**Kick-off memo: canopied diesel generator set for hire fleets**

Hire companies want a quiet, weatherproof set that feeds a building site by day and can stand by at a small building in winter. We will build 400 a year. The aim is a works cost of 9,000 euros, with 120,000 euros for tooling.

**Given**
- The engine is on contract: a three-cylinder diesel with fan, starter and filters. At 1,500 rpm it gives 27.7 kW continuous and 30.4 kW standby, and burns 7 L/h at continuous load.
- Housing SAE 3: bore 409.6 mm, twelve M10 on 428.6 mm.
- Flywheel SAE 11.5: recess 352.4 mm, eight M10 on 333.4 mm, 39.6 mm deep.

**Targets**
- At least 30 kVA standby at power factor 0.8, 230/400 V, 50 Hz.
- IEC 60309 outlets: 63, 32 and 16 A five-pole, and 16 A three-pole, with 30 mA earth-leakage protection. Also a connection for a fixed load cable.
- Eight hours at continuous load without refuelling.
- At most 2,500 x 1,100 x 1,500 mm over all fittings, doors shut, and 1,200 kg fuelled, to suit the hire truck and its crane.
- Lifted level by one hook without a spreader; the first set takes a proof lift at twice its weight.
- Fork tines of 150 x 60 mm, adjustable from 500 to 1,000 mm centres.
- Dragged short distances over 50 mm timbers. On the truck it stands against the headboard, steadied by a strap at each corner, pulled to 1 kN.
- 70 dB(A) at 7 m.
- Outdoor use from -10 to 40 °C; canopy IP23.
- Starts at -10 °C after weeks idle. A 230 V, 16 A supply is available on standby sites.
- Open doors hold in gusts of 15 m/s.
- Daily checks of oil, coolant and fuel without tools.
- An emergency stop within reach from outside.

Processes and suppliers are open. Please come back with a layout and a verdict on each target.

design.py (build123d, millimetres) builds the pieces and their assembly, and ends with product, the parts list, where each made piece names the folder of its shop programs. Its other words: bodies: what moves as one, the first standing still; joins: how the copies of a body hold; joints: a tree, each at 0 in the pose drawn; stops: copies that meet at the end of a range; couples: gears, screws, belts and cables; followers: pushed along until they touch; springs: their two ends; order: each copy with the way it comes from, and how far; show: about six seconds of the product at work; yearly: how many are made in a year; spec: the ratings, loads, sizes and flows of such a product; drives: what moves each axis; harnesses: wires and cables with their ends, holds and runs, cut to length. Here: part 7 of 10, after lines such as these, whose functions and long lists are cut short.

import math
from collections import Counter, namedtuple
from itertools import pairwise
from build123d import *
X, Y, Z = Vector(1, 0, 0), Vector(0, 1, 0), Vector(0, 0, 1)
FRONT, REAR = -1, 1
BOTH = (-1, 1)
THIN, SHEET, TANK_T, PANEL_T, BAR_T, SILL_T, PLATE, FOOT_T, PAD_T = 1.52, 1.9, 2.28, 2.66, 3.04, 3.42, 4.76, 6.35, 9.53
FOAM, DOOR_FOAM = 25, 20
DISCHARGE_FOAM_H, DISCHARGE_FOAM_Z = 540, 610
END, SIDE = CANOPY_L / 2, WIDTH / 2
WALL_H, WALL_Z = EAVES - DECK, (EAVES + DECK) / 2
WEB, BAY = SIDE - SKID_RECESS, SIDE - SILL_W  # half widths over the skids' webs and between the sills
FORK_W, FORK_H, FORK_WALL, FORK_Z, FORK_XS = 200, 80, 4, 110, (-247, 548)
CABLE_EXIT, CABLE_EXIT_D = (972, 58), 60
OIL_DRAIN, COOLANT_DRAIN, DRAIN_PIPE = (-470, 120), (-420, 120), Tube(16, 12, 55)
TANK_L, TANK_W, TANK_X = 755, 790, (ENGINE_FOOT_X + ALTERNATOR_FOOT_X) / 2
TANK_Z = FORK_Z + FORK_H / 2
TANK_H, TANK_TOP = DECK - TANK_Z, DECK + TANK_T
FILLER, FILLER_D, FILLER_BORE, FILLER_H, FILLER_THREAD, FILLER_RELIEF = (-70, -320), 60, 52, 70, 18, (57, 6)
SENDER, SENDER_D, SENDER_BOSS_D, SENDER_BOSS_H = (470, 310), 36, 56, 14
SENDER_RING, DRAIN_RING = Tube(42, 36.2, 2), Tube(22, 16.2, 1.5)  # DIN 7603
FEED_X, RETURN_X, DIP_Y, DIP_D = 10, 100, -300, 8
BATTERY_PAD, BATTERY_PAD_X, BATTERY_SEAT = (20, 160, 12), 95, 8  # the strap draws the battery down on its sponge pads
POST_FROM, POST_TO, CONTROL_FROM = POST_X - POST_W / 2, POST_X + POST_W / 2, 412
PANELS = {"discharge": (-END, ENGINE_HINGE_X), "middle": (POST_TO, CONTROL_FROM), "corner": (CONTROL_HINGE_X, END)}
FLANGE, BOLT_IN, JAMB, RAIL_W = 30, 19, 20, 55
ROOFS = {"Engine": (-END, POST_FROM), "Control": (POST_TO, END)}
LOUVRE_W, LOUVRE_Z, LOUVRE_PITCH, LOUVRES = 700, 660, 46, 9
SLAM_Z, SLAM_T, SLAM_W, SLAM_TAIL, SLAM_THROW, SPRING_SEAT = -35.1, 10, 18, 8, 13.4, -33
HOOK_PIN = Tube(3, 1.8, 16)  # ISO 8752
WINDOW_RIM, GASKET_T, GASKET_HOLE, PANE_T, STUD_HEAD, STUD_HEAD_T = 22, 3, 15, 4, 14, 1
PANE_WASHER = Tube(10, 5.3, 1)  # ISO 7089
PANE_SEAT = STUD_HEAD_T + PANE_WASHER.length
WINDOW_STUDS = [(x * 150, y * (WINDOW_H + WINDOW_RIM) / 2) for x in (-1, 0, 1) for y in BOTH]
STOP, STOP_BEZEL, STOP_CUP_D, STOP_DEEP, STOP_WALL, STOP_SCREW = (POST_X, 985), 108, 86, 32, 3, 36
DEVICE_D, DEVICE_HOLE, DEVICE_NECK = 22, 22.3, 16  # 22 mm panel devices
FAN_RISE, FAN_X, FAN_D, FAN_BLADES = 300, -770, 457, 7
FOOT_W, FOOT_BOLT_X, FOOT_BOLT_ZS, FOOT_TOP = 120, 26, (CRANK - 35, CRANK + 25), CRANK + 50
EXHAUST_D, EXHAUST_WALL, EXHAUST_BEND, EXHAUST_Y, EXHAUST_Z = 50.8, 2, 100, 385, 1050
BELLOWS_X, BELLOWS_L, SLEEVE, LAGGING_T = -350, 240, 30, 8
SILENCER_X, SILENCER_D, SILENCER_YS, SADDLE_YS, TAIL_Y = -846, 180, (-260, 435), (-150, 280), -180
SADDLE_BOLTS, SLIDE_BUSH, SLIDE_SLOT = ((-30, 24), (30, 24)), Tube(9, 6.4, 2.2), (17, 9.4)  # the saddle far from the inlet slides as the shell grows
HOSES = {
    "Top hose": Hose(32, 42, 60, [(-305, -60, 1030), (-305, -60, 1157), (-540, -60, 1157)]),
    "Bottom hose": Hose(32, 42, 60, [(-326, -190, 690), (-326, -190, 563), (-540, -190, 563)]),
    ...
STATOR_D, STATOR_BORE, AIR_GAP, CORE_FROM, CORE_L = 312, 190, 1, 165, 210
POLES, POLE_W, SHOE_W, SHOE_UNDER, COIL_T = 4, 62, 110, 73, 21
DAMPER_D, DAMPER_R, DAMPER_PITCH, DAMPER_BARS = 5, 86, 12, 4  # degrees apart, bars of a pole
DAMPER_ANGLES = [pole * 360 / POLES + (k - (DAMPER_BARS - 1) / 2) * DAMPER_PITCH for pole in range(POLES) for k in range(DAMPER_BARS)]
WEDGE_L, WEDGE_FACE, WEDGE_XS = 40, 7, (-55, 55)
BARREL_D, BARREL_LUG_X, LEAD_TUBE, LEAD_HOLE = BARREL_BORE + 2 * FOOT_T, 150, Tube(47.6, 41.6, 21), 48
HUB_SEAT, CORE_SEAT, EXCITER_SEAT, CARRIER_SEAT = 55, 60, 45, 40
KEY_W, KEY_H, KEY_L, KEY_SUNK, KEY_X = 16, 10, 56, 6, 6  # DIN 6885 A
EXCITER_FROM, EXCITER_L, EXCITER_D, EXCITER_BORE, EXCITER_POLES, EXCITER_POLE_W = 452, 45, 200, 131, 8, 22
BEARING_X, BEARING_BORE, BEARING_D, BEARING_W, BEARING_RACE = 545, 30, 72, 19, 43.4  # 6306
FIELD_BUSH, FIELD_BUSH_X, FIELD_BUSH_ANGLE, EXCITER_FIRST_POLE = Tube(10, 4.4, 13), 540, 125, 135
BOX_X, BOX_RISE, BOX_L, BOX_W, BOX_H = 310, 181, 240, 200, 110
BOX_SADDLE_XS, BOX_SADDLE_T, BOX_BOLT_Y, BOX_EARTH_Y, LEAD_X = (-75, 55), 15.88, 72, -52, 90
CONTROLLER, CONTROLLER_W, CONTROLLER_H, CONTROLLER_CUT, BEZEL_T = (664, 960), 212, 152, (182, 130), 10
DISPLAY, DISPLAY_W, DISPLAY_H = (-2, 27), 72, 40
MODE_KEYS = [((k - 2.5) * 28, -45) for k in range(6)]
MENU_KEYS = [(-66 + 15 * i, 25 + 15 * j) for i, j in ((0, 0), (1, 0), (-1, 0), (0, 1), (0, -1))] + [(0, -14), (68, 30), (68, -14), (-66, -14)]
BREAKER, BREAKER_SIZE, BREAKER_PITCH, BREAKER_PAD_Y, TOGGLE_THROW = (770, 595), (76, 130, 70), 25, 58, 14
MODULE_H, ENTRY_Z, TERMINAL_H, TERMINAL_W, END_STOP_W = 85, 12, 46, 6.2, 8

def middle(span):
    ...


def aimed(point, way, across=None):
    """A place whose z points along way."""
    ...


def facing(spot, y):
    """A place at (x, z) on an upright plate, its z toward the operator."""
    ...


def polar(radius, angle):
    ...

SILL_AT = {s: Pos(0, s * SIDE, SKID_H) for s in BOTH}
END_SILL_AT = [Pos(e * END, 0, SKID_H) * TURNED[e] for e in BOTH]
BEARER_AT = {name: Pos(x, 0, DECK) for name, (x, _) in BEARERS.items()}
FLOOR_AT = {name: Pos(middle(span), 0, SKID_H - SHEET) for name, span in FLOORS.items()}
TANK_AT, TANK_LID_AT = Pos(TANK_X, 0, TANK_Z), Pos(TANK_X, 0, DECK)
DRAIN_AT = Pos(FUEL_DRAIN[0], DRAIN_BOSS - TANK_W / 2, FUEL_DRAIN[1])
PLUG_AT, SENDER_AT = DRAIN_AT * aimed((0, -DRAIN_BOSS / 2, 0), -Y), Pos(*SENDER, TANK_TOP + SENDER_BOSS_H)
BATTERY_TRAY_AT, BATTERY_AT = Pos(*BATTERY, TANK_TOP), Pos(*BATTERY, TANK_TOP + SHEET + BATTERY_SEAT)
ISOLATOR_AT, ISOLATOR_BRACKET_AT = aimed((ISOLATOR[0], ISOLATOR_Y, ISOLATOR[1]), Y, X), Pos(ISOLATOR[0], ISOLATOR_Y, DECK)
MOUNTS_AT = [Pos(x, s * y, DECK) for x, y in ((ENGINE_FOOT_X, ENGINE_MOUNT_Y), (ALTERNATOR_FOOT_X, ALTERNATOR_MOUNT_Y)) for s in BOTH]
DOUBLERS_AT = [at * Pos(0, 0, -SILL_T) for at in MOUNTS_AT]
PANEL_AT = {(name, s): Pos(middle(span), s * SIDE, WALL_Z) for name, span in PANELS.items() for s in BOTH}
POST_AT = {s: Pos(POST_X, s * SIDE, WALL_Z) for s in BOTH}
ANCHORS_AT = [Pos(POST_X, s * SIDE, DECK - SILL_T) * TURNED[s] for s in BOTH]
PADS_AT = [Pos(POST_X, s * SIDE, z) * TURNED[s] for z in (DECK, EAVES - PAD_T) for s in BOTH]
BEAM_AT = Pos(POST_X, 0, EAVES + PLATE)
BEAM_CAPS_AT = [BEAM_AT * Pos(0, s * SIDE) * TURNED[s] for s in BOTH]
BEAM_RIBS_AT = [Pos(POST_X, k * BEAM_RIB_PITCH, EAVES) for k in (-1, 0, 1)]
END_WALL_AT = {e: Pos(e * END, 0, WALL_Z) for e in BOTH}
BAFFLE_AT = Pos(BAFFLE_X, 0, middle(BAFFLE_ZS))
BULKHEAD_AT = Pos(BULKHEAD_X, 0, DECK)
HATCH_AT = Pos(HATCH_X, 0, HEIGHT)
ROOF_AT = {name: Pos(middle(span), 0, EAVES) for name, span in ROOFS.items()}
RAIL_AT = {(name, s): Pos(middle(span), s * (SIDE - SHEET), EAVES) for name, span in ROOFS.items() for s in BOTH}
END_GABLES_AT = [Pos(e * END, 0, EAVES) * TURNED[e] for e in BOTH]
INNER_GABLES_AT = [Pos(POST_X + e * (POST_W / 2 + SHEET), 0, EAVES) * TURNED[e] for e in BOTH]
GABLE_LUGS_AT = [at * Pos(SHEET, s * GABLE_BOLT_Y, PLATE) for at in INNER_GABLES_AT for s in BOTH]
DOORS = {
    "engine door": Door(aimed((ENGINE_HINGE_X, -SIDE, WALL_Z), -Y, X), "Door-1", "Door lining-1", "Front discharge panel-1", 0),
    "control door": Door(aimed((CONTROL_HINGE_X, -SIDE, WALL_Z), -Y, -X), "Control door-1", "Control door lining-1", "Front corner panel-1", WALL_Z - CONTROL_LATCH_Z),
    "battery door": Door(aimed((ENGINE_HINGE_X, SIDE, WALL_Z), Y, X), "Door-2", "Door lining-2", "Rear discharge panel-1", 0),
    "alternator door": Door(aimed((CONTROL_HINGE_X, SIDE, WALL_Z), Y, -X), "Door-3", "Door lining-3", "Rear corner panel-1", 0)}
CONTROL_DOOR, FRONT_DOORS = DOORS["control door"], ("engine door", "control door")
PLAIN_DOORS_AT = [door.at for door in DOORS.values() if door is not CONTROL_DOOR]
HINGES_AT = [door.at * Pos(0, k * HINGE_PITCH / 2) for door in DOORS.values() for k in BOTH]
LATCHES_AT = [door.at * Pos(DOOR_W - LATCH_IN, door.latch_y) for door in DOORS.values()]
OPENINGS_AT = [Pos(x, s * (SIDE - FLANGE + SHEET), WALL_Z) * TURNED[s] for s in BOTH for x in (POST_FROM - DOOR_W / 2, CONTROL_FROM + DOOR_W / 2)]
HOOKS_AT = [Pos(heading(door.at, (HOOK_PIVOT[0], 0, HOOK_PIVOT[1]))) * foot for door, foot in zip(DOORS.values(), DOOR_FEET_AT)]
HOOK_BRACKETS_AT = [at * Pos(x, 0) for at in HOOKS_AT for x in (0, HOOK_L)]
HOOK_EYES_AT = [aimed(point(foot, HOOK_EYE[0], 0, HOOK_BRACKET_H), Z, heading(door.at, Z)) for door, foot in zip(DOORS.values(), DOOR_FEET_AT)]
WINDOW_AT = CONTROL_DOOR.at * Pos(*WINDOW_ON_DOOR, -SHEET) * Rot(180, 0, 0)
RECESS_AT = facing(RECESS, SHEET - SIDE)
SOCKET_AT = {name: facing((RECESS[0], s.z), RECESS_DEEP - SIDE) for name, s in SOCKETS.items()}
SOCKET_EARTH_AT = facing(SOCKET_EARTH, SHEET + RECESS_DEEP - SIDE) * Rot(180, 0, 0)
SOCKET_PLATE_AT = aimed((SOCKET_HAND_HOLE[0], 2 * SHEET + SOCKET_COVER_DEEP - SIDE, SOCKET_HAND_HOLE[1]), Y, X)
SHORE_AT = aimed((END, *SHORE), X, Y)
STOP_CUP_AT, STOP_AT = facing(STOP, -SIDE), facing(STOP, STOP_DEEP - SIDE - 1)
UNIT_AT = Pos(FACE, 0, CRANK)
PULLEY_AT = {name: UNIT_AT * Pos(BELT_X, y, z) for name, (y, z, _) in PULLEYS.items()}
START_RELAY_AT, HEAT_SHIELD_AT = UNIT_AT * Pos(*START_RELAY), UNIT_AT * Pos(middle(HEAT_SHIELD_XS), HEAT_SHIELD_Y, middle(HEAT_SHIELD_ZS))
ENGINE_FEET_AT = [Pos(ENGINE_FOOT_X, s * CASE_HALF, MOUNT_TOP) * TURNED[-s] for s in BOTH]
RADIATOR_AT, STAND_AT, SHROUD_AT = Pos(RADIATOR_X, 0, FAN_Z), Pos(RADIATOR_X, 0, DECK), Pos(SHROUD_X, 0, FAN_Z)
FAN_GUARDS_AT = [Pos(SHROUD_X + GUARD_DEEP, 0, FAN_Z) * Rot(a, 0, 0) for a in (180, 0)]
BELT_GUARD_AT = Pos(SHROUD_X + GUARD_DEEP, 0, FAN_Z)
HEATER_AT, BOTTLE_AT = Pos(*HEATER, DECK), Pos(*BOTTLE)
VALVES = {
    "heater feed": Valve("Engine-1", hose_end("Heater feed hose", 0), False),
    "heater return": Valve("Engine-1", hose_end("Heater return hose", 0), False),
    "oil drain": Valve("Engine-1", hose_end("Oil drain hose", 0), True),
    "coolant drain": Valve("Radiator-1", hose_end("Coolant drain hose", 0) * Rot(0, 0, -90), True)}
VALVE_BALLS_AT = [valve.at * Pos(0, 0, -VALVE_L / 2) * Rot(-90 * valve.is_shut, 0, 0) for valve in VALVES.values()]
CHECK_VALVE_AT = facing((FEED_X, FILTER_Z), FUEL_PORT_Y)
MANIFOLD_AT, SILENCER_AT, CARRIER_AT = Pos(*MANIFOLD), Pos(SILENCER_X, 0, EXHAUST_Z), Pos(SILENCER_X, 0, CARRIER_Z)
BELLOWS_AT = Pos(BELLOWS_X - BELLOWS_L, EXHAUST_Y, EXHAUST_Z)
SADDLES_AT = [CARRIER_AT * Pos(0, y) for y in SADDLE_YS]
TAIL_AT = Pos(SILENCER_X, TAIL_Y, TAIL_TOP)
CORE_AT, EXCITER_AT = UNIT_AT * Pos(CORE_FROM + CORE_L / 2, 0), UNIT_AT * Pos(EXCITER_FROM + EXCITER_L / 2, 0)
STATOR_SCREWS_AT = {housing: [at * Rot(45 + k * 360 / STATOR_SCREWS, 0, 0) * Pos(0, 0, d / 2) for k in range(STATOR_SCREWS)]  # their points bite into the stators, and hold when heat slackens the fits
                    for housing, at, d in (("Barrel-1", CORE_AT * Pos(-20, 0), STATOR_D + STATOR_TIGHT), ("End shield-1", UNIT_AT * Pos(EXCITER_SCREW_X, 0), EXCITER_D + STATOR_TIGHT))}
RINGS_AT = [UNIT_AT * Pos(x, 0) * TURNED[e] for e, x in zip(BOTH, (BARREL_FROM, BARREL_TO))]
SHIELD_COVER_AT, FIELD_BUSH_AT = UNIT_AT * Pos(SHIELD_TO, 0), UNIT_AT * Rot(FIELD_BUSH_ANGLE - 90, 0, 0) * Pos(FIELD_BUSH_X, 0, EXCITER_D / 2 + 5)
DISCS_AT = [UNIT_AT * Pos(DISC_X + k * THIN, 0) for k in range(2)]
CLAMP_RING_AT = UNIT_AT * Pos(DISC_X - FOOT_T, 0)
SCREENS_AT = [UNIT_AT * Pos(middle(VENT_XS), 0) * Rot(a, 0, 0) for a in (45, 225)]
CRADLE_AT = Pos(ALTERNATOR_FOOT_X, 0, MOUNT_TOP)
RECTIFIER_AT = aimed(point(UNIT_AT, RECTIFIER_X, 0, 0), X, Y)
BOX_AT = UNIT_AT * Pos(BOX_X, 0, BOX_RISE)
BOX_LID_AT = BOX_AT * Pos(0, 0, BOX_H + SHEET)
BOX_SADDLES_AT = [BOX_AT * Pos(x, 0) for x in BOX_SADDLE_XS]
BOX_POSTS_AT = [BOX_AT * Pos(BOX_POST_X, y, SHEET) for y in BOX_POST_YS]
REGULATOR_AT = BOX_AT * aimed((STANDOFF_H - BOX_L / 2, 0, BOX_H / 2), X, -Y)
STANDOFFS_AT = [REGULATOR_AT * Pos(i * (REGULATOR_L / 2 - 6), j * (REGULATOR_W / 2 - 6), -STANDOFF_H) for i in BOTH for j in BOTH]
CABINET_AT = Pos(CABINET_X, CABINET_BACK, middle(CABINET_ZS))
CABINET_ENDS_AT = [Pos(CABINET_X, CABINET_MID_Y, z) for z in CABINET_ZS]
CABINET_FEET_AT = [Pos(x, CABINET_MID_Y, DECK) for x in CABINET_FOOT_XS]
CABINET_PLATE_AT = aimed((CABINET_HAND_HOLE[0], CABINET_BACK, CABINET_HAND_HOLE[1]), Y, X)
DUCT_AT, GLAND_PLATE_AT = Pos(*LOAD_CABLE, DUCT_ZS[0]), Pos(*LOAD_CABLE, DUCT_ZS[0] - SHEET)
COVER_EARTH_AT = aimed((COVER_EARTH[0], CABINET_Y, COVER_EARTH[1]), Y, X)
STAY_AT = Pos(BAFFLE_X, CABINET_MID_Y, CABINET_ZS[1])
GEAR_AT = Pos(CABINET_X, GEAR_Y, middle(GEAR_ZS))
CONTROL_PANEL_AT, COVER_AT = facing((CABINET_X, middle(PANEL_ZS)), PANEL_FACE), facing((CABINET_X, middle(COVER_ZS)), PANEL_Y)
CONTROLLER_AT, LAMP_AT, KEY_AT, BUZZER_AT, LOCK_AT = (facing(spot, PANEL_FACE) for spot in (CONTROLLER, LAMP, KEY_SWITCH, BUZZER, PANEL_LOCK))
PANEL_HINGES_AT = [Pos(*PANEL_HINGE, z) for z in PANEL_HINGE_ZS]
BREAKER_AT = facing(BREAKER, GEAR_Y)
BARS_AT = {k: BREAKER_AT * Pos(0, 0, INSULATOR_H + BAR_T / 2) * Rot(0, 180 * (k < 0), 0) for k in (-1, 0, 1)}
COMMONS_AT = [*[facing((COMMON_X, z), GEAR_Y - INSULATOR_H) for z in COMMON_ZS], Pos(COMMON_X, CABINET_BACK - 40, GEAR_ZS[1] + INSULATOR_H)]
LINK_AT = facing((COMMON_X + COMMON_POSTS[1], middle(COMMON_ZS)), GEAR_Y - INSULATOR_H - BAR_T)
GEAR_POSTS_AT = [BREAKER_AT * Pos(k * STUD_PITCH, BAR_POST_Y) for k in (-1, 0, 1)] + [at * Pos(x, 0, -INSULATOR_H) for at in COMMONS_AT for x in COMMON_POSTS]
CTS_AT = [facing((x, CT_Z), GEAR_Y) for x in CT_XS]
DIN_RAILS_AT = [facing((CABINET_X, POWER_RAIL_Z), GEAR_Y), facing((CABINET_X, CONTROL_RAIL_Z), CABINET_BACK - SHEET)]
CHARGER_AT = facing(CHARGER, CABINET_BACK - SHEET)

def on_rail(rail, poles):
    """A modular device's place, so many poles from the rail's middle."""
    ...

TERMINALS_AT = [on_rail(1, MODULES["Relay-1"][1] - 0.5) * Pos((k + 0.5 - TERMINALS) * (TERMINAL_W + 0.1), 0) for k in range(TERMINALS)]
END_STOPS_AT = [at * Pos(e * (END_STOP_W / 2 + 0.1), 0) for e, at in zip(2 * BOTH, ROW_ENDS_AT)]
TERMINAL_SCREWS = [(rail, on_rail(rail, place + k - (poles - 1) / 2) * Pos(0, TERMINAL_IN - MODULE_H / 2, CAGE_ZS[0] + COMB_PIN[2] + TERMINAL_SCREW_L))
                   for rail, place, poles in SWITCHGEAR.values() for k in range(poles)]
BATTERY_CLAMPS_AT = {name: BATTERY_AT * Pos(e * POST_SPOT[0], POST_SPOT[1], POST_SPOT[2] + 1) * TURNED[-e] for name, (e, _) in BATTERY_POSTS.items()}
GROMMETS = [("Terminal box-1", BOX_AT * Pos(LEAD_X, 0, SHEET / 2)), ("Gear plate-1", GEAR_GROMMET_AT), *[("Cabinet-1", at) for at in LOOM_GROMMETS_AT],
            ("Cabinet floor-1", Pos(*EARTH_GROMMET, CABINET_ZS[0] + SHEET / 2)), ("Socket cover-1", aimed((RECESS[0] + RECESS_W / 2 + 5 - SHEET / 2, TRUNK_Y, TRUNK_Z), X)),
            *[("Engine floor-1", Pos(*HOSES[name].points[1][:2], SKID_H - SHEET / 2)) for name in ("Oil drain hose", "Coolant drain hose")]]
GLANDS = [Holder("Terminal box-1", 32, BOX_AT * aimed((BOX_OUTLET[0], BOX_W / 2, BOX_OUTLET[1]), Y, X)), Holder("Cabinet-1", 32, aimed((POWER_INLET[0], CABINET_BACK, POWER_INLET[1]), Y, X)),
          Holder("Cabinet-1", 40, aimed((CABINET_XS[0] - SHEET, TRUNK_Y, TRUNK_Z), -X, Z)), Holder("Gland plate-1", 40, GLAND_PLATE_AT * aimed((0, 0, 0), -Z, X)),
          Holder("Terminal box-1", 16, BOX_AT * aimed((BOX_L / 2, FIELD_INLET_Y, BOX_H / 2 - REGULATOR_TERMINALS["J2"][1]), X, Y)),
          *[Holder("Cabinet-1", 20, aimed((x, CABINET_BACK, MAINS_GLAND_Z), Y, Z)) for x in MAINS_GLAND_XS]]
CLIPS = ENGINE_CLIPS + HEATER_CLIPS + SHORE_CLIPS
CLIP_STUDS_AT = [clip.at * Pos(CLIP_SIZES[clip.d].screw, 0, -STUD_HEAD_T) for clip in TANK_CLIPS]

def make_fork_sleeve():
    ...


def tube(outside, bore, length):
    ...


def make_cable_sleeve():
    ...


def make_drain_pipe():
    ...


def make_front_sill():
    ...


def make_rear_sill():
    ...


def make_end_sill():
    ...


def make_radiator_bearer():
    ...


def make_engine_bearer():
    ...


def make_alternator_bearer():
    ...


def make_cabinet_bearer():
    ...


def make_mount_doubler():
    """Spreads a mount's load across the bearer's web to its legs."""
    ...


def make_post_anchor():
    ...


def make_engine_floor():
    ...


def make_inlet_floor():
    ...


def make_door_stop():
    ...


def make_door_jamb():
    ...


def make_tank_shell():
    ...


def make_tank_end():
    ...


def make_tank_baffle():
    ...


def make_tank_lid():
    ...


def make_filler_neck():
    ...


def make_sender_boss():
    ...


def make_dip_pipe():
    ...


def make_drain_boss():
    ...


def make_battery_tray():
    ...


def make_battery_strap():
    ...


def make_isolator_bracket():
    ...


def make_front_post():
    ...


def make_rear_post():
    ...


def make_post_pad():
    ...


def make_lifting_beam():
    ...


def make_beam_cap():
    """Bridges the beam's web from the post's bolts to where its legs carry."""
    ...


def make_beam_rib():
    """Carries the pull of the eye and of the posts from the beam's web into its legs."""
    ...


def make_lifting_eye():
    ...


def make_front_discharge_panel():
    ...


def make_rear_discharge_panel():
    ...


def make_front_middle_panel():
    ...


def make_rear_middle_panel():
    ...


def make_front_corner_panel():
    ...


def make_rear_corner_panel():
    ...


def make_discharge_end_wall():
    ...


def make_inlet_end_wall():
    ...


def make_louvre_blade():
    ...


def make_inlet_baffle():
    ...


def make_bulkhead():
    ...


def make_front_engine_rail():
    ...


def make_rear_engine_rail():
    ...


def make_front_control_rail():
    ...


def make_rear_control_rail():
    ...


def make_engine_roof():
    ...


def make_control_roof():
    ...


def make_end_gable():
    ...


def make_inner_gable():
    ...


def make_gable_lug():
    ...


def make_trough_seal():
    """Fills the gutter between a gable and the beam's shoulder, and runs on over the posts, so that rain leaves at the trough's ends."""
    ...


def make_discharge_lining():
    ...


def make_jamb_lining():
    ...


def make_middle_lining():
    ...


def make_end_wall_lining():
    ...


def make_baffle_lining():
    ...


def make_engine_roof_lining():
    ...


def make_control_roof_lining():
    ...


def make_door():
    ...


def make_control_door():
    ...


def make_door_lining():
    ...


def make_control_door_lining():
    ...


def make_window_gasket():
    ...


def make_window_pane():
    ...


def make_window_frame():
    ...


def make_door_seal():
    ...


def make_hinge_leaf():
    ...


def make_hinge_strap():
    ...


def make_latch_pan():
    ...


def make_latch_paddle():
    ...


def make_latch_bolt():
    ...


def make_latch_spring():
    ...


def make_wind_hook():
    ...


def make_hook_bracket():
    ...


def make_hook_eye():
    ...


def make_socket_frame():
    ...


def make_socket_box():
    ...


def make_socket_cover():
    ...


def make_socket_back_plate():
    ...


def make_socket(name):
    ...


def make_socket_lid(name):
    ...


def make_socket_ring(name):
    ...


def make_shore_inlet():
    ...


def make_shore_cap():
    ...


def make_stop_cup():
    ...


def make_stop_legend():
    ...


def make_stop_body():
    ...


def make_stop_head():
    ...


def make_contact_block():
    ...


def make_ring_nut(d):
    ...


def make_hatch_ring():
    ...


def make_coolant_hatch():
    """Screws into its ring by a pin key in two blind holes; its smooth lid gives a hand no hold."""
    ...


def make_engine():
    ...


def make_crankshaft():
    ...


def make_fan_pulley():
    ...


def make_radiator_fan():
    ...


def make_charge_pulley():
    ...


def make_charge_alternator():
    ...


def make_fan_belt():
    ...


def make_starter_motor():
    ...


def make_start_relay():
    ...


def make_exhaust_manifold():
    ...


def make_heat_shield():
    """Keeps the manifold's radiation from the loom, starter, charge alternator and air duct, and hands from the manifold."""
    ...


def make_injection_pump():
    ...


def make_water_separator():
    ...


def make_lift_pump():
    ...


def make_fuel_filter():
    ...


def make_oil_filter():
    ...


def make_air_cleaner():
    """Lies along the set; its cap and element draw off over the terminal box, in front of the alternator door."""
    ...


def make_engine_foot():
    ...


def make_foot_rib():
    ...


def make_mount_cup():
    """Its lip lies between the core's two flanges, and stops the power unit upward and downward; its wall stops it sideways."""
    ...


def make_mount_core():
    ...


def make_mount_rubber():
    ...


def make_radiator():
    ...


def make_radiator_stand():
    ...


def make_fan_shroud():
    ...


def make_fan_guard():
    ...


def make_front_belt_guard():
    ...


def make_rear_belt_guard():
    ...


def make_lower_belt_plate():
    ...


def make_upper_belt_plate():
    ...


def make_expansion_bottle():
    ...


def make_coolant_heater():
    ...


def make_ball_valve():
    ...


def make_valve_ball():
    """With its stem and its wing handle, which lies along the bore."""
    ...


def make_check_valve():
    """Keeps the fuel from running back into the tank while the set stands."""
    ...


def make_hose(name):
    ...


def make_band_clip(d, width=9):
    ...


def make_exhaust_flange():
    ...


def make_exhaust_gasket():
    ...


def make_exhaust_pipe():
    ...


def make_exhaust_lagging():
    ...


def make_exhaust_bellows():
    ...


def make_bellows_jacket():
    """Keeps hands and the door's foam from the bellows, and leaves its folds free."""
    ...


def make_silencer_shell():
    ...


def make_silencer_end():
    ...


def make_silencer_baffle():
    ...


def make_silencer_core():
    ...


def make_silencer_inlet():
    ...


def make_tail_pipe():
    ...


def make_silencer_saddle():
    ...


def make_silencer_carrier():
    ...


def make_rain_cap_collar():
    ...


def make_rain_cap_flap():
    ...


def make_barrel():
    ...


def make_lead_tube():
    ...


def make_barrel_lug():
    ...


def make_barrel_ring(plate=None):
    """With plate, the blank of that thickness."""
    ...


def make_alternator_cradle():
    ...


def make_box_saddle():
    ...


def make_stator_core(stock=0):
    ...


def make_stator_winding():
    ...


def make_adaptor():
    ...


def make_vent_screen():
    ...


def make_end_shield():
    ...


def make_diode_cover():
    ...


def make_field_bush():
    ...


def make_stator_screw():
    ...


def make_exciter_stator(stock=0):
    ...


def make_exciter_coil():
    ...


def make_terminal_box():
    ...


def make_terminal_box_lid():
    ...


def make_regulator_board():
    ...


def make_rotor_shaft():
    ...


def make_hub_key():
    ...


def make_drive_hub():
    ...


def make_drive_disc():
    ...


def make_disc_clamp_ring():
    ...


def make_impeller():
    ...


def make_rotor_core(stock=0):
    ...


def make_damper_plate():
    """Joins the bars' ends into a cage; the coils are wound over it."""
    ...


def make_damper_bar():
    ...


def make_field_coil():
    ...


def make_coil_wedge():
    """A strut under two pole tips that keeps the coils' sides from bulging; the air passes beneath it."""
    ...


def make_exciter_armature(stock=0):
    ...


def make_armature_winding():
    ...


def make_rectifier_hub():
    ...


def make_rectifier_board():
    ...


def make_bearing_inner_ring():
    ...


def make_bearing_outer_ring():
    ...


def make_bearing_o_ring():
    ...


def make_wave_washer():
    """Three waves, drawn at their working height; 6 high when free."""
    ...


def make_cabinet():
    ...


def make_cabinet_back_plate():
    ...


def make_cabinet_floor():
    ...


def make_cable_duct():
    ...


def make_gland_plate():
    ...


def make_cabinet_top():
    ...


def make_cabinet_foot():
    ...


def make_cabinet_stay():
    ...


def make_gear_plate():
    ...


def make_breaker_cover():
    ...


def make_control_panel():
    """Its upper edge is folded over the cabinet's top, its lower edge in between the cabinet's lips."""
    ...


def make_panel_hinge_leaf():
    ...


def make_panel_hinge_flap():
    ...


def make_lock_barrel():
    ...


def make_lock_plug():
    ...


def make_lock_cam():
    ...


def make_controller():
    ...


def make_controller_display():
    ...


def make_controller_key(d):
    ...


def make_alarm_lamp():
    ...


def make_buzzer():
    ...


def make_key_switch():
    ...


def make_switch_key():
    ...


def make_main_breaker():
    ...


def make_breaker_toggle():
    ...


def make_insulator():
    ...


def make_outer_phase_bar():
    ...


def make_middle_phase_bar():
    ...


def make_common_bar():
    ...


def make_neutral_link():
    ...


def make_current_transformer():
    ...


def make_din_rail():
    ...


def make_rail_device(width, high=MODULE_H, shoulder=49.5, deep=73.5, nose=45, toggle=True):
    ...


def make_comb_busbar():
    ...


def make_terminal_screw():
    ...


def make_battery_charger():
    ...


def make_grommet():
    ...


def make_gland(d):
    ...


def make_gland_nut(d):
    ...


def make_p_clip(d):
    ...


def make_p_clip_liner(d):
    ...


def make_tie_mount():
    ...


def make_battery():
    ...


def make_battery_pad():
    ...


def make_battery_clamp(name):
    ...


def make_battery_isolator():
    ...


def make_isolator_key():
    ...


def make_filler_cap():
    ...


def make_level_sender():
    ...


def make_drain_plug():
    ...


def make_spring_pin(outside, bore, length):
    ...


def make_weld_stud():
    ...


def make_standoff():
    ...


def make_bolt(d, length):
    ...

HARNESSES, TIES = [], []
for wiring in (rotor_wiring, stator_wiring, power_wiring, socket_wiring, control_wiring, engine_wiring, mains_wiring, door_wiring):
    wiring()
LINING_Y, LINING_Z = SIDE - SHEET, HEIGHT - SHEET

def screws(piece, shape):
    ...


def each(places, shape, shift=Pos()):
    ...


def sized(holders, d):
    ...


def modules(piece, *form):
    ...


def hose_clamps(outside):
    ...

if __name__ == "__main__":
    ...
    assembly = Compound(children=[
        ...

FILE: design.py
        *each([Pos(x, 0, FORK_Z) for x in FORK_XS], make_fork_sleeve()),  # Fork sleeve
        facing(CABLE_EXIT, 15 - WEB) * make_cable_sleeve(),  # Cable sleeve-1
        facing(OIL_DRAIN, WEB + 10) * make_drain_pipe(),  # Oil drain pipe-1
        facing(COOLANT_DRAIN, WEB + 10) * make_drain_pipe(),  # Coolant drain pipe-1
        SILL_AT[FRONT] * make_front_sill(),  # Front sill-1
        SILL_AT[REAR] * make_rear_sill(),  # Rear sill-1
        *each(END_SILL_AT, make_end_sill()),  # End sill
        BEARER_AT["Radiator"] * make_radiator_bearer(),  # Radiator bearer-1
        BEARER_AT["Engine"] * make_engine_bearer(),  # Engine bearer-1
        BEARER_AT["Alternator"] * make_alternator_bearer(),  # Alternator bearer-1
        BEARER_AT["Cabinet"] * make_cabinet_bearer(),  # Cabinet bearer-1
        *each(DOUBLERS_AT, make_mount_doubler()),  # Mount doubler
        *each(ANCHORS_AT, make_post_anchor()),  # Post anchor
        FLOOR_AT["Engine"] * make_engine_floor(),  # Engine floor-1
        FLOOR_AT["Inlet"] * make_inlet_floor(),  # Inlet floor-1
        *each(OPENINGS_AT, make_door_stop(), Pos(0, 0, -WALL_H / 2)),  # Door threshold
        *each(MOUNTS_AT, make_mount_cup()),  # Mount lower plate
        *each(MOUNTS_AT, make_mount_rubber()),  # Mount rubber
        *each(MOUNTS_AT, make_mount_core()),  # Mount upper plate

        TANK_AT * make_tank_shell(),  # Tank shell-1
        *each([TANK_AT * Pos(e * (TANK_L / 2 - 5), 0) for e in BOTH], make_tank_end()),  # Tank end
        *each([TANK_AT * Pos(e * TANK_L / 6, 0) for e in BOTH], make_tank_baffle()),  # Tank baffle
        TANK_LID_AT * make_tank_lid(),  # Tank lid-1
        *each(CLIP_STUDS_AT, make_weld_stud()),  # Clip stud
        Pos(*FILLER, TANK_TOP) * make_filler_neck(),  # Filler neck-1
        Pos(*FILLER, TANK_TOP + FILLER_H) * make_filler_cap(),  # Filler cap-1
        Pos(*SENDER, TANK_TOP) * make_sender_boss(),  # Sender boss-1
        SENDER_AT * tube(*SENDER_RING),  # Sender seal-1
        SENDER_AT * Pos(0, 0, SENDER_RING.length) * make_level_sender(),  # Level sender-1
        *each([Pos(x, DIP_Y, TANK_Z + 15) for x in (FEED_X, RETURN_X)], make_dip_pipe()),  # Dip pipe
        DRAIN_AT * make_drain_boss(),  # Drain boss-1
        PLUG_AT * tube(*DRAIN_RING),  # Drain seal-1
        PLUG_AT * Pos(0, 0, DRAIN_RING.length) * make_drain_plug(),  # Drain plug-1
        BATTERY_TRAY_AT * make_battery_tray(),  # Battery tray-1
        BATTERY_AT * make_battery(),  # Battery-1
        BATTERY_AT * make_battery_strap(),  # Battery strap-1
        *each([BATTERY_TRAY_AT * Pos(e * BATTERY_PAD_X, 0, SHEET) for e in BOTH], make_battery_pad()),  # Battery pad
        BATTERY_CLAMPS_AT["Plus"] * make_battery_clamp("Plus"),  # Plus clamp-1
        BATTERY_CLAMPS_AT["Minus"] * make_battery_clamp("Minus"),  # Minus clamp-1

        POST_AT[FRONT] * make_front_post(),  # Front post-1
        POST_AT[REAR] * make_rear_post(),  # Rear post-1
        *each([aimed((POST_FROM, s * (SIDE - FLANGE + SHEET), WALL_Z), -X, Z * -s) for s in BOTH], make_door_jamb()),  # Door jamb
        *each(PADS_AT, make_post_pad()),  # Post pad
        BEAM_AT * make_lifting_beam(),  # Lifting beam-1
        *each(BEAM_CAPS_AT, make_beam_cap()),  # Beam cap
        *each(BEAM_RIBS_AT, make_beam_rib()),  # Beam rib
        BEAM_AT * make_lifting_eye(),  # Lifting eye-1
        PANEL_AT["discharge", FRONT] * make_front_discharge_panel(),  # Front discharge panel-1
        PANEL_AT["discharge", REAR] * make_rear_discharge_panel(),  # Rear discharge panel-1
        PANEL_AT["middle", FRONT] * make_front_middle_panel(),  # Front middle panel-1
        PANEL_AT["middle", REAR] * make_rear_middle_panel(),  # Rear middle panel-1
        PANEL_AT["corner", FRONT] * make_front_corner_panel(),  # Front corner panel-1

        PANEL_AT["corner", REAR] * make_rear_corner_panel(),  # Rear corner panel-1
        END_WALL_AT[-1] * make_discharge_end_wall(),  # Discharge end wall-1
        END_WALL_AT[1] * make_inlet_end_wall(),  # Inlet end wall-1
        *each([Pos(END - SHEET, 0, LOUVRE_Z - 12 + k * LOUVRE_PITCH) for k in range(LOUVRES)], make_louvre_blade()),  # Louvre blade
        BAFFLE_AT * make_inlet_baffle(),  # Inlet baffle-1
        BULKHEAD_AT * make_bulkhead(),  # Bulkhead-1
        RAIL_AT["Engine", FRONT] * make_front_engine_rail(),  # Front engine rail-1
        RAIL_AT["Engine", REAR] * make_rear_engine_rail(),  # Rear engine rail-1
        RAIL_AT["Control", FRONT] * make_front_control_rail(),  # Front control rail-1
        RAIL_AT["Control", REAR] * make_rear_control_rail(),  # Rear control rail-1
        *each(OPENINGS_AT, make_door_stop(), Pos(0, 0, WALL_H / 2) * Rot(0, 180, 0)),  # Door header
        ROOF_AT["Engine"] * make_engine_roof(),  # Engine roof-1
        ROOF_AT["Control"] * make_control_roof(),  # Control roof-1
        *each(END_GABLES_AT, make_end_gable()),  # End gable
        *each(INNER_GABLES_AT, make_inner_gable()),  # Inner gable
        *each(GABLE_LUGS_AT, make_gable_lug()),  # Gable lug
        *each(INNER_GABLES_AT, make_trough_seal(), Pos(SHEET, 0, PLATE)),  # Trough seal
        HATCH_AT * make_hatch_ring(),  # Hatch ring-1
        HATCH_AT * make_coolant_hatch(),  # Coolant hatch-1
        *each([aimed((SILENCER_X - 6, s * LINING_Y, DISCHARGE_FOAM_Z), Y * -s, X) for s in BOTH], make_discharge_lining()),  # Discharge lining
        *each([door.at for door in DOORS.values()], make_jamb_lining(), Pos(-64, 0, -SHEET - FOAM)),  # Jamb lining
        aimed((middle(PANELS["middle"]), LINING_Y, WALL_Z), -Y, X) * make_middle_lining(),  # Middle lining-1
        aimed((SHEET - END, 0, DISCHARGE_FOAM_Z), X, Y) * make_end_wall_lining(),  # End wall lining-1
        BAFFLE_AT * aimed((SHEET, 0, 0), X, Y) * make_baffle_lining(),  # Baffle lining-1
        aimed((POST_FROM - 255, 0, LINING_Z), -Z, X) * make_engine_roof_lining(),  # Engine roof lining-1
        aimed((middle(ROOFS["Control"]), 0, LINING_Z), -Z, X) * make_control_roof_lining(),  # Control roof lining-1

        *each(PLAIN_DOORS_AT, make_door()),  # Door
        *each(PLAIN_DOORS_AT, make_door_lining()),  # Door lining
        CONTROL_DOOR.at * make_control_door(),  # Control door-1
        CONTROL_DOOR.at * make_control_door_lining(),  # Control door lining-1
        *each([WINDOW_AT * Pos(*p) for p in WINDOW_STUDS], make_weld_stud()),  # Weld stud
        WINDOW_AT * make_window_gasket(),  # Window gasket-1
        *each([WINDOW_AT * Pos(*p, STUD_HEAD_T) for p in WINDOW_STUDS], tube(*PANE_WASHER)),  # Pane washer
        WINDOW_AT * Pos(0, 0, PANE_SEAT) * make_window_pane(),  # Window pane-1
        WINDOW_AT * Pos(0, 0, PANE_SEAT + PANE_T) * make_window_frame(),  # Window frame-1
        *each(OPENINGS_AT, make_door_seal(), Rot(90, 0, 0)),  # Door seal
        *each(HINGES_AT, make_hinge_leaf()),  # Hinge leaf
        *each(HINGES_AT, make_hinge_strap()),  # Hinge strap
        *each(LATCHES_AT, make_latch_pan()),  # Latch pan
        *each(LATCHES_AT, make_latch_paddle()),  # Latch paddle
        *each(LATCHES_AT, make_latch_bolt()),  # Latch bolt
        *each(LATCHES_AT, make_latch_spring(), aimed((SPRING_SEAT, 0, SLAM_Z), X)),  # Latch spring
        *each(HOOKS_AT, make_wind_hook()),  # Wind hook
        *each(HOOKS_AT, make_spring_pin(*HOOK_PIN), aimed((0, HOOK_PIN.length / 2, HOOK_PIN.outside / 2), Y, Z)),  # Hook pin
        *each(HOOK_BRACKETS_AT, make_hook_bracket()),  # Hook bracket
        *each(HOOK_EYES_AT, make_hook_eye()),  # Hook eye

        RECESS_AT * make_socket_frame(),  # Socket frame-1
        RECESS_AT * make_socket_box(),  # Socket box-1
        *each([SOCKET_EARTH_AT, COVER_EARTH_AT], make_weld_stud()),  # Earth stud
        RECESS_AT * make_socket_cover(),  # Socket cover-1
        SOCKET_PLATE_AT * make_socket_back_plate(),  # Socket back plate-1
        SOCKET_AT["16A blue"] * make_socket("16A blue"),  # Socket 16A blue-1
        SOCKET_AT["16A blue"] * make_socket_lid("16A blue"),  # Socket lid 16A blue-1
        SOCKET_AT["16A blue"] * make_socket_ring("16A blue"),  # Socket ring 16A blue-1
        SOCKET_AT["16A red"] * make_socket("16A red"),  # Socket 16A red-1
        SOCKET_AT["16A red"] * make_socket_lid("16A red"),  # Socket lid 16A red-1
        SOCKET_AT["16A red"] * make_socket_ring("16A red"),  # Socket ring 16A red-1
        SOCKET_AT["32A"] * make_socket("32A"),  # Socket 32A-1
        SOCKET_AT["32A"] * make_socket_lid("32A"),  # Socket lid 32A-1
        SOCKET_AT["32A"] * make_socket_ring("32A"),  # Socket ring 32A-1
        SOCKET_AT["63A"] * make_socket("63A"),  # Socket 63A-1
        SOCKET_AT["63A"] * make_socket_lid("63A"),  # Socket lid 63A-1
        SOCKET_AT["63A"] * make_socket_ring("63A"),  # Socket ring 63A-1
        STOP_CUP_AT * make_stop_cup(),  # Stop cup-1
        STOP_AT * Pos(0, 0, -1) * make_stop_legend(),  # Stop legend-1
        STOP_AT * make_stop_body(),  # Emergency stop body-1
        STOP_AT * make_stop_head(),  # Emergency stop head-1
        STOP_AT * make_contact_block(),  # Emergency stop contacts-1
        *each([STOP_AT * Pos(0, 0, PANEL_T - STOP_WALL - 1), KEY_AT, LAMP_AT, BUZZER_AT], make_ring_nut(DEVICE_D), Pos(0, 0, -PANEL_T)),  # Ring nut M22

        UNIT_AT * make_engine(),  # Engine-1
        UNIT_AT * make_crankshaft(),  # Crankshaft-1
        PULLEY_AT["fan"] * make_fan_pulley(),  # Fan pulley-1
        UNIT_AT * Pos(FAN_X, 0, FAN_RISE) * make_radiator_fan(),  # Radiator fan-1
        PULLEY_AT["charger"] * make_charge_alternator(),  # Charge alternator-1
        PULLEY_AT["charger"] * make_charge_pulley(),  # Charge pulley-1
        aimed(PULLEY_AT["crank"].position, X, Y) * make_fan_belt(),  # Fan belt-1
        UNIT_AT * make_starter_motor(),  # Starter motor-1
        START_RELAY_AT * make_start_relay(),  # Start relay-1
        UNIT_AT * make_exhaust_manifold(),  # Exhaust manifold-1
        HEAT_SHIELD_AT * make_heat_shield(),  # Heat shield-1
        UNIT_AT * make_injection_pump(),  # Injection pump-1
        UNIT_AT * make_water_separator(),  # Water separator-1
        UNIT_AT * make_lift_pump(),  # Lift pump-1
        UNIT_AT * make_fuel_filter(),  # Fuel filter-1
        UNIT_AT * make_oil_filter(),  # Oil filter-1
        UNIT_AT * make_air_cleaner(),  # Air cleaner-1
        *each(ENGINE_FEET_AT, make_engine_foot()),  # Engine foot
        *each([at * Pos(e * (FOOT_W / 2 - 10), FOOT_T, FOOT_T) for at in ENGINE_FEET_AT for e in BOTH], make_foot_rib()),  # Foot rib

        RADIATOR_AT * make_radiator(),  # Radiator-1
        STAND_AT * make_radiator_stand(),  # Radiator stand-1
        SHROUD_AT * make_fan_shroud(),  # Fan shroud-1
        *each(FAN_GUARDS_AT, make_fan_guard()),  # Fan guard
        BELT_GUARD_AT * make_front_belt_guard(),  # Front belt guard-1
        BELT_GUARD_AT * make_rear_belt_guard(),  # Rear belt guard-1
        UNIT_AT * make_lower_belt_plate(),  # Lower belt plate-1
        UNIT_AT * make_upper_belt_plate(),  # Upper belt plate-1
        BOTTLE_AT * make_expansion_bottle(),  # Expansion bottle-1
        HEATER_AT * make_coolant_heater(),  # Coolant heater-1
        *each([valve.at for valve in VALVES.values()], make_ball_valve()),  # Ball valve
        *each(VALVE_BALLS_AT, make_valve_ball()),  # Valve ball
        CHECK_VALVE_AT * make_check_valve(),  # Fuel check valve-1
        Pos(HOSES["Top hose"].points[0]) * make_hose("Top hose"),  # Top hose-1
        Pos(HOSES["Bottom hose"].points[0]) * make_hose("Bottom hose"),  # Bottom hose-1
        Pos(HOSES["Overflow hose"].points[0]) * make_hose("Overflow hose"),  # Overflow hose-1
        Pos(HOSES["Heater feed hose"].points[0]) * make_hose("Heater feed hose"),  # Heater feed hose-1
        Pos(HOSES["Heater return hose"].points[0]) * make_hose("Heater return hose"),  # Heater return hose-1
        Pos(HOSES["Oil drain hose"].points[0]) * make_hose("Oil drain hose"),  # Oil drain hose-1
        Pos(HOSES["Coolant drain hose"].points[0]) * make_hose("Coolant drain hose"),  # Coolant drain hose-1
        Pos(HOSES["Fuel feed hose"].points[0]) * make_hose("Fuel feed hose"),  # Fuel feed hose-1
        Pos(HOSES["Fuel return hose"].points[0]) * make_hose("Fuel return hose"),  # Fuel return hose-1
        *hose_clamps(42),  # Hose clip 42
        *hose_clamps(24),  # Hose clip 24
        *hose_clamps(14),  # Hose clip 14

        MANIFOLD_AT * make_exhaust_flange(),  # Exhaust flange-1
        MANIFOLD_AT * make_exhaust_gasket(),  # Exhaust gasket-1
        MANIFOLD_AT * make_exhaust_pipe(),  # Exhaust pipe-1
        MANIFOLD_AT * make_exhaust_lagging(),  # Exhaust lagging-1
        BELLOWS_AT * make_exhaust_bellows(),  # Exhaust bellows-1
        BELLOWS_AT * aimed((SLEEVE / 2, 0, 0), X, Z) * make_band_clip(EXHAUST_D + 3, 20),  # Exhaust clip-1
        BELLOWS_AT * make_bellows_jacket(),  # Bellows jacket-1
        SILENCER_AT * make_silencer_shell(),  # Silencer shell-1
        *each([SILENCER_AT * Pos(0, y - e * 5) for e, y in zip(BOTH, SILENCER_YS)], make_silencer_end()),  # Silencer end
        *each([SILENCER_AT * Pos(0, middle(SILENCER_YS) + e * 115) for e in BOTH], make_silencer_baffle()),  # Silencer baffle
        SILENCER_AT * Pos(0, middle(SILENCER_YS)) * make_silencer_core(),  # Silencer core-1
        SILENCER_AT * aimed((40, EXHAUST_Y, 0), X) * make_silencer_inlet(),  # Silencer inlet-1
        TAIL_AT * Rot(180, 0, 0) * make_tail_pipe(),  # Tail pipe-1
        *each(SADDLES_AT, make_silencer_saddle()),  # Silencer saddle
        CARRIER_AT * make_silencer_carrier(),  # Silencer carrier-1
        *each([SADDLES_AT[0] * Pos(*p, -SLIDE_BUSH.length) for p in SADDLE_BOLTS], tube(*SLIDE_BUSH)),  # Slide bush
        TAIL_AT * make_rain_cap_collar(),  # Rain cap collar-1
        TAIL_AT * make_rain_cap_flap(),  # Rain cap flap-1

        UNIT_AT * make_barrel(),  # Barrel-1
        *each(RINGS_AT, make_barrel_ring()),  # Barrel ring
        UNIT_AT * Pos(BARREL_LUG_X, 0) * make_barrel_lug(),  # Barrel lug-1
        UNIT_AT * Pos(BOX_X + LEAD_X, 0, STATOR_D / 2 + 1) * make_lead_tube(),  # Lead tube-1
        CRADLE_AT * make_alternator_cradle(),  # Alternator cradle-1
        *each(BOX_SADDLES_AT, make_box_saddle()),  # Box saddle
        CORE_AT * make_stator_core(),  # Stator core-1
        CORE_AT * make_stator_winding(),  # Stator winding-1
        UNIT_AT * make_adaptor(),  # Adaptor-1
        *each(SCREENS_AT, make_vent_screen()),  # Vent screen
        UNIT_AT * make_end_shield(),  # End shield-1
        EXCITER_AT * make_exciter_stator(),  # Exciter stator-1
        *each([EXCITER_AT * Rot(EXCITER_FIRST_POLE - 90 + k * 360 / EXCITER_POLES, 0, 0) for k in range(EXCITER_POLES)], make_exciter_coil()),  # Exciter coil
        *each(sum(STATOR_SCREWS_AT.values(), []), make_stator_screw()),  # Stator screw
        SHIELD_COVER_AT * make_diode_cover(),  # Diode cover-1
        FIELD_BUSH_AT * make_field_bush(),  # Field bush-1
        BOX_AT * make_terminal_box(),  # Terminal box-1
        BOX_LID_AT * make_terminal_box_lid(),  # Terminal box lid-1
        REGULATOR_AT * make_regulator_board(),  # Regulator board-1
        *each(STANDOFFS_AT, make_standoff()),  # Standoff
        UNIT_AT * make_rotor_shaft(),  # Rotor shaft-1
        UNIT_AT * Pos(KEY_X, 0, HUB_SEAT / 2 - KEY_SUNK) * make_hub_key(),  # Hub key-1
        UNIT_AT * make_drive_hub(),  # Drive hub-1
        *each(DISCS_AT, make_drive_disc()),  # Drive disc
        CLAMP_RING_AT * make_disc_clamp_ring(),  # Disc clamp ring-1
        UNIT_AT * make_impeller(),  # Impeller-1
        CORE_AT * make_rotor_core(),  # Rotor core-1
        *each([CORE_AT * Pos(e * (CORE_L + PANEL_T) / 2, 0) for e in BOTH], make_damper_plate()),  # Damper plate
        *each([CORE_AT * Pos(0, *polar(DAMPER_R, angle)) for angle in DAMPER_ANGLES], make_damper_bar()),  # Damper bar
        *each([CORE_AT * Rot(k * 360 / POLES, 0, 0) for k in range(POLES)], make_field_coil()),  # Field coil
        *each([CORE_AT * Rot(k * 360 / POLES, 0, 0) * Pos(x, 0) for x in WEDGE_XS for k in range(POLES)], make_coil_wedge()),  # Coil wedge
        EXCITER_AT * make_exciter_armature(),  # Exciter armature-1
        EXCITER_AT * make_armature_winding(),  # Armature winding-1
        UNIT_AT * make_rectifier_hub(),  # Rectifier hub-1
        RECTIFIER_AT * make_rectifier_board(),  # Rectifier board-1
        UNIT_AT * aimed((BEARING_X, 0, 0), X) * make_bearing_inner_ring(),  # Bearing inner ring-1
        UNIT_AT * aimed((BEARING_X, 0, 0), X) * make_bearing_outer_ring(),  # Bearing outer ring-1
        UNIT_AT * aimed((BEARING_X + BEARING_W / 2, 0, 0), X) * make_bearing_o_ring(),  # Bearing O-ring-1
        UNIT_AT * aimed((BEARING_X + BEARING_W, 0, 0), X) * make_wave_washer(),  # Wave washer-1

        CABINET_AT * make_cabinet(),  # Cabinet-1
        CABINET_ENDS_AT[0] * make_cabinet_floor(),  # Cabinet floor-1
        CABINET_ENDS_AT[1] * make_cabinet_top(),  # Cabinet top-1
        CABINET_PLATE_AT * make_cabinet_back_plate(),  # Cabinet back plate-1
        DUCT_AT * make_cable_duct(),  # Cable duct-1
        GLAND_PLATE_AT * make_gland_plate(),  # Gland plate-1
        *each(CABINET_FEET_AT, make_cabinet_foot()),  # Cabinet foot
        STAY_AT * make_cabinet_stay(),  # Cabinet stay-1
        GEAR_AT * make_gear_plate(),  # Gear plate-1
        COVER_AT * make_breaker_cover(),  # Breaker cover-1
        CONTROL_PANEL_AT * make_control_panel(),  # Control panel-1
        *each(PANEL_HINGES_AT, make_panel_hinge_leaf()),  # Panel hinge leaf
        *each(PANEL_HINGES_AT, make_panel_hinge_flap()),  # Panel hinge flap
        LOCK_AT * make_lock_barrel(),  # Lock barrel-1
        LOCK_AT * make_lock_plug(),  # Lock plug-1
        LOCK_AT * make_lock_cam(),  # Lock cam-1
        LOCK_AT * Pos(0, 0, -PANEL_T) * make_ring_nut(16),  # Lock nut-1
        CONTROLLER_AT * make_controller(),  # Controller-1
        CONTROLLER_AT * Pos(*DISPLAY, BEZEL_T - 3) * make_controller_display(),  # Controller display-1
        *each([CONTROLLER_AT * Pos(*p, BEZEL_T - 1) for p in MODE_KEYS], make_controller_key(16)),  # Controller mode key
        *each([CONTROLLER_AT * Pos(*p, BEZEL_T - 1) for p in MENU_KEYS], make_controller_key(11)),  # Controller menu key
        LAMP_AT * make_alarm_lamp(),  # Alarm lamp-1
        BUZZER_AT * make_buzzer(),  # Buzzer-1
        KEY_AT * make_key_switch(),  # Key switch-1
        KEY_AT * make_switch_key(),  # Switch key-1
        KEY_AT * make_contact_block(),  # Key switch contacts-1
        BREAKER_AT * make_main_breaker(),  # Main breaker-1
        BREAKER_AT * Pos(0, -TOGGLE_THROW / 2, BREAKER_SIZE[2]) * make_breaker_toggle(),  # Breaker toggle-1
        *each(GEAR_POSTS_AT + BOX_POSTS_AT, make_insulator()),  # Insulator
        *each([BARS_AT[-1], BARS_AT[1]], make_outer_phase_bar()),  # Outer phase bar
        BARS_AT[0] * make_middle_phase_bar(),  # Middle phase bar-1
        *each(COMMONS_AT, make_common_bar()),  # Common bar
        LINK_AT * make_neutral_link(),  # Neutral link-1
        *each(CTS_AT, make_current_transformer()),  # Current transformer
        *each(DIN_RAILS_AT, make_din_rail()),  # DIN rail
        *modules("Earth leakage switch"),  # Earth leakage switch
        *modules("Breaker 63A"),  # Breaker 63A
        *modules("Breaker 32A"),  # Breaker 32A
        *modules("Breaker 16A"),  # Breaker 16A
        *modules("Double pole breaker"),  # Double pole breaker
        *modules("Single pole breaker"),  # Single pole breaker
        *modules("Shore breaker"),  # Shore breaker
        *modules("Sensing breaker"),  # Sensing breaker
        *modules("Relay", MODULE_H, 30, 70, 32, False),  # Relay
        on_rail(0, 0) * make_comb_busbar(),  # Comb busbar-1
        *each([at for _, at in TERMINAL_SCREWS], make_terminal_screw()),  # Terminal screw
        *each(TERMINALS_AT, make_rail_device(TERMINAL_W, TERMINAL_H, 31, 42, 32, False)),  # Rail terminal
        *each(END_STOPS_AT, make_rail_device(END_STOP_W, TERMINAL_H, 20, 33, 20, False)),  # End stop
        CHARGER_AT * make_battery_charger(),  # Battery charger-1
        ISOLATOR_BRACKET_AT * make_isolator_bracket(),  # Isolator bracket-1
        ISOLATOR_AT * make_battery_isolator(),  # Battery isolator-1
        ISOLATOR_AT * make_isolator_key(),  # Isolator key-1
        SHORE_AT * make_shore_inlet(),  # Shore inlet-1
        SHORE_AT * make_shore_cap(),  # Shore cap-1
        *each([at for _, at in GROMMETS], make_grommet()),  # Grommet
        *each(sized(GLANDS, 16), make_gland(16)),  # Gland M16
        *each(sized(GLANDS, 20), make_gland(20)),  # Gland M20
        *each(sized(GLANDS, 32), make_gland(32)),  # Gland M32
        *each(sized(GLANDS, 40), make_gland(40)),  # Gland M40
        *each(sized(GLANDS, 16), make_gland_nut(16), Pos(0, 0, -SHEET)),  # Gland nut M16
        *each(sized(GLANDS, 20), make_gland_nut(20), Pos(0, 0, -SHEET)),  # Gland nut M20
        *each(sized(GLANDS, 32), make_gland_nut(32), Pos(0, 0, -SHEET)),  # Gland nut M32
        *each(sized(GLANDS, 40), make_gland_nut(40), Pos(0, 0, -SHEET)),  # Gland nut M40
        *each(sized(CLIPS, 4), make_p_clip(4)),  # P-clip 4
        *each(sized(CLIPS, 6), make_p_clip(6)),  # P-clip 6
        *each(sized(CLIPS, 10), make_p_clip(10)),  # P-clip 10
        *each(sized(CLIPS, 4), make_p_clip_liner(4)),  # P-clip liner 4
        *each(sized(CLIPS, 6), make_p_clip_liner(6)),  # P-clip liner 6
        *each(sized(CLIPS, 10), make_p_clip_liner(10)),  # P-clip liner 10
        *each([at for _, at in TIES], make_tie_mount()),  # Tie mount

        *screws("Bolt M6x10", make_bolt(6, 10)),  # Bolt M6x10
        *screws("Bolt M6x12", make_bolt(6, 12)),  # Bolt M6x12
        *screws("Bolt M6x16", make_bolt(6, 16)),  # Bolt M6x16
        *screws("Bolt M8x16", make_bolt(8, 16)),  # Bolt M8x16
        *screws("Bolt M8x25", make_bolt(8, 25)),  # Bolt M8x25
        *screws("Bolt M10x25", make_bolt(10, 25)),  # Bolt M10x25

        *screws("Bolt M10x30", make_bolt(10, 30)),  # Bolt M10x30
        *screws("Bolt M12x25", make_bolt(12, 25)),  # Bolt M12x25
        *screws("Bolt M12x40", make_bolt(12, 40)),  # Bolt M12x40
        *screws("Stainless bolt M8x25", make_bolt(8, 25)),  # Stainless bolt M8x25
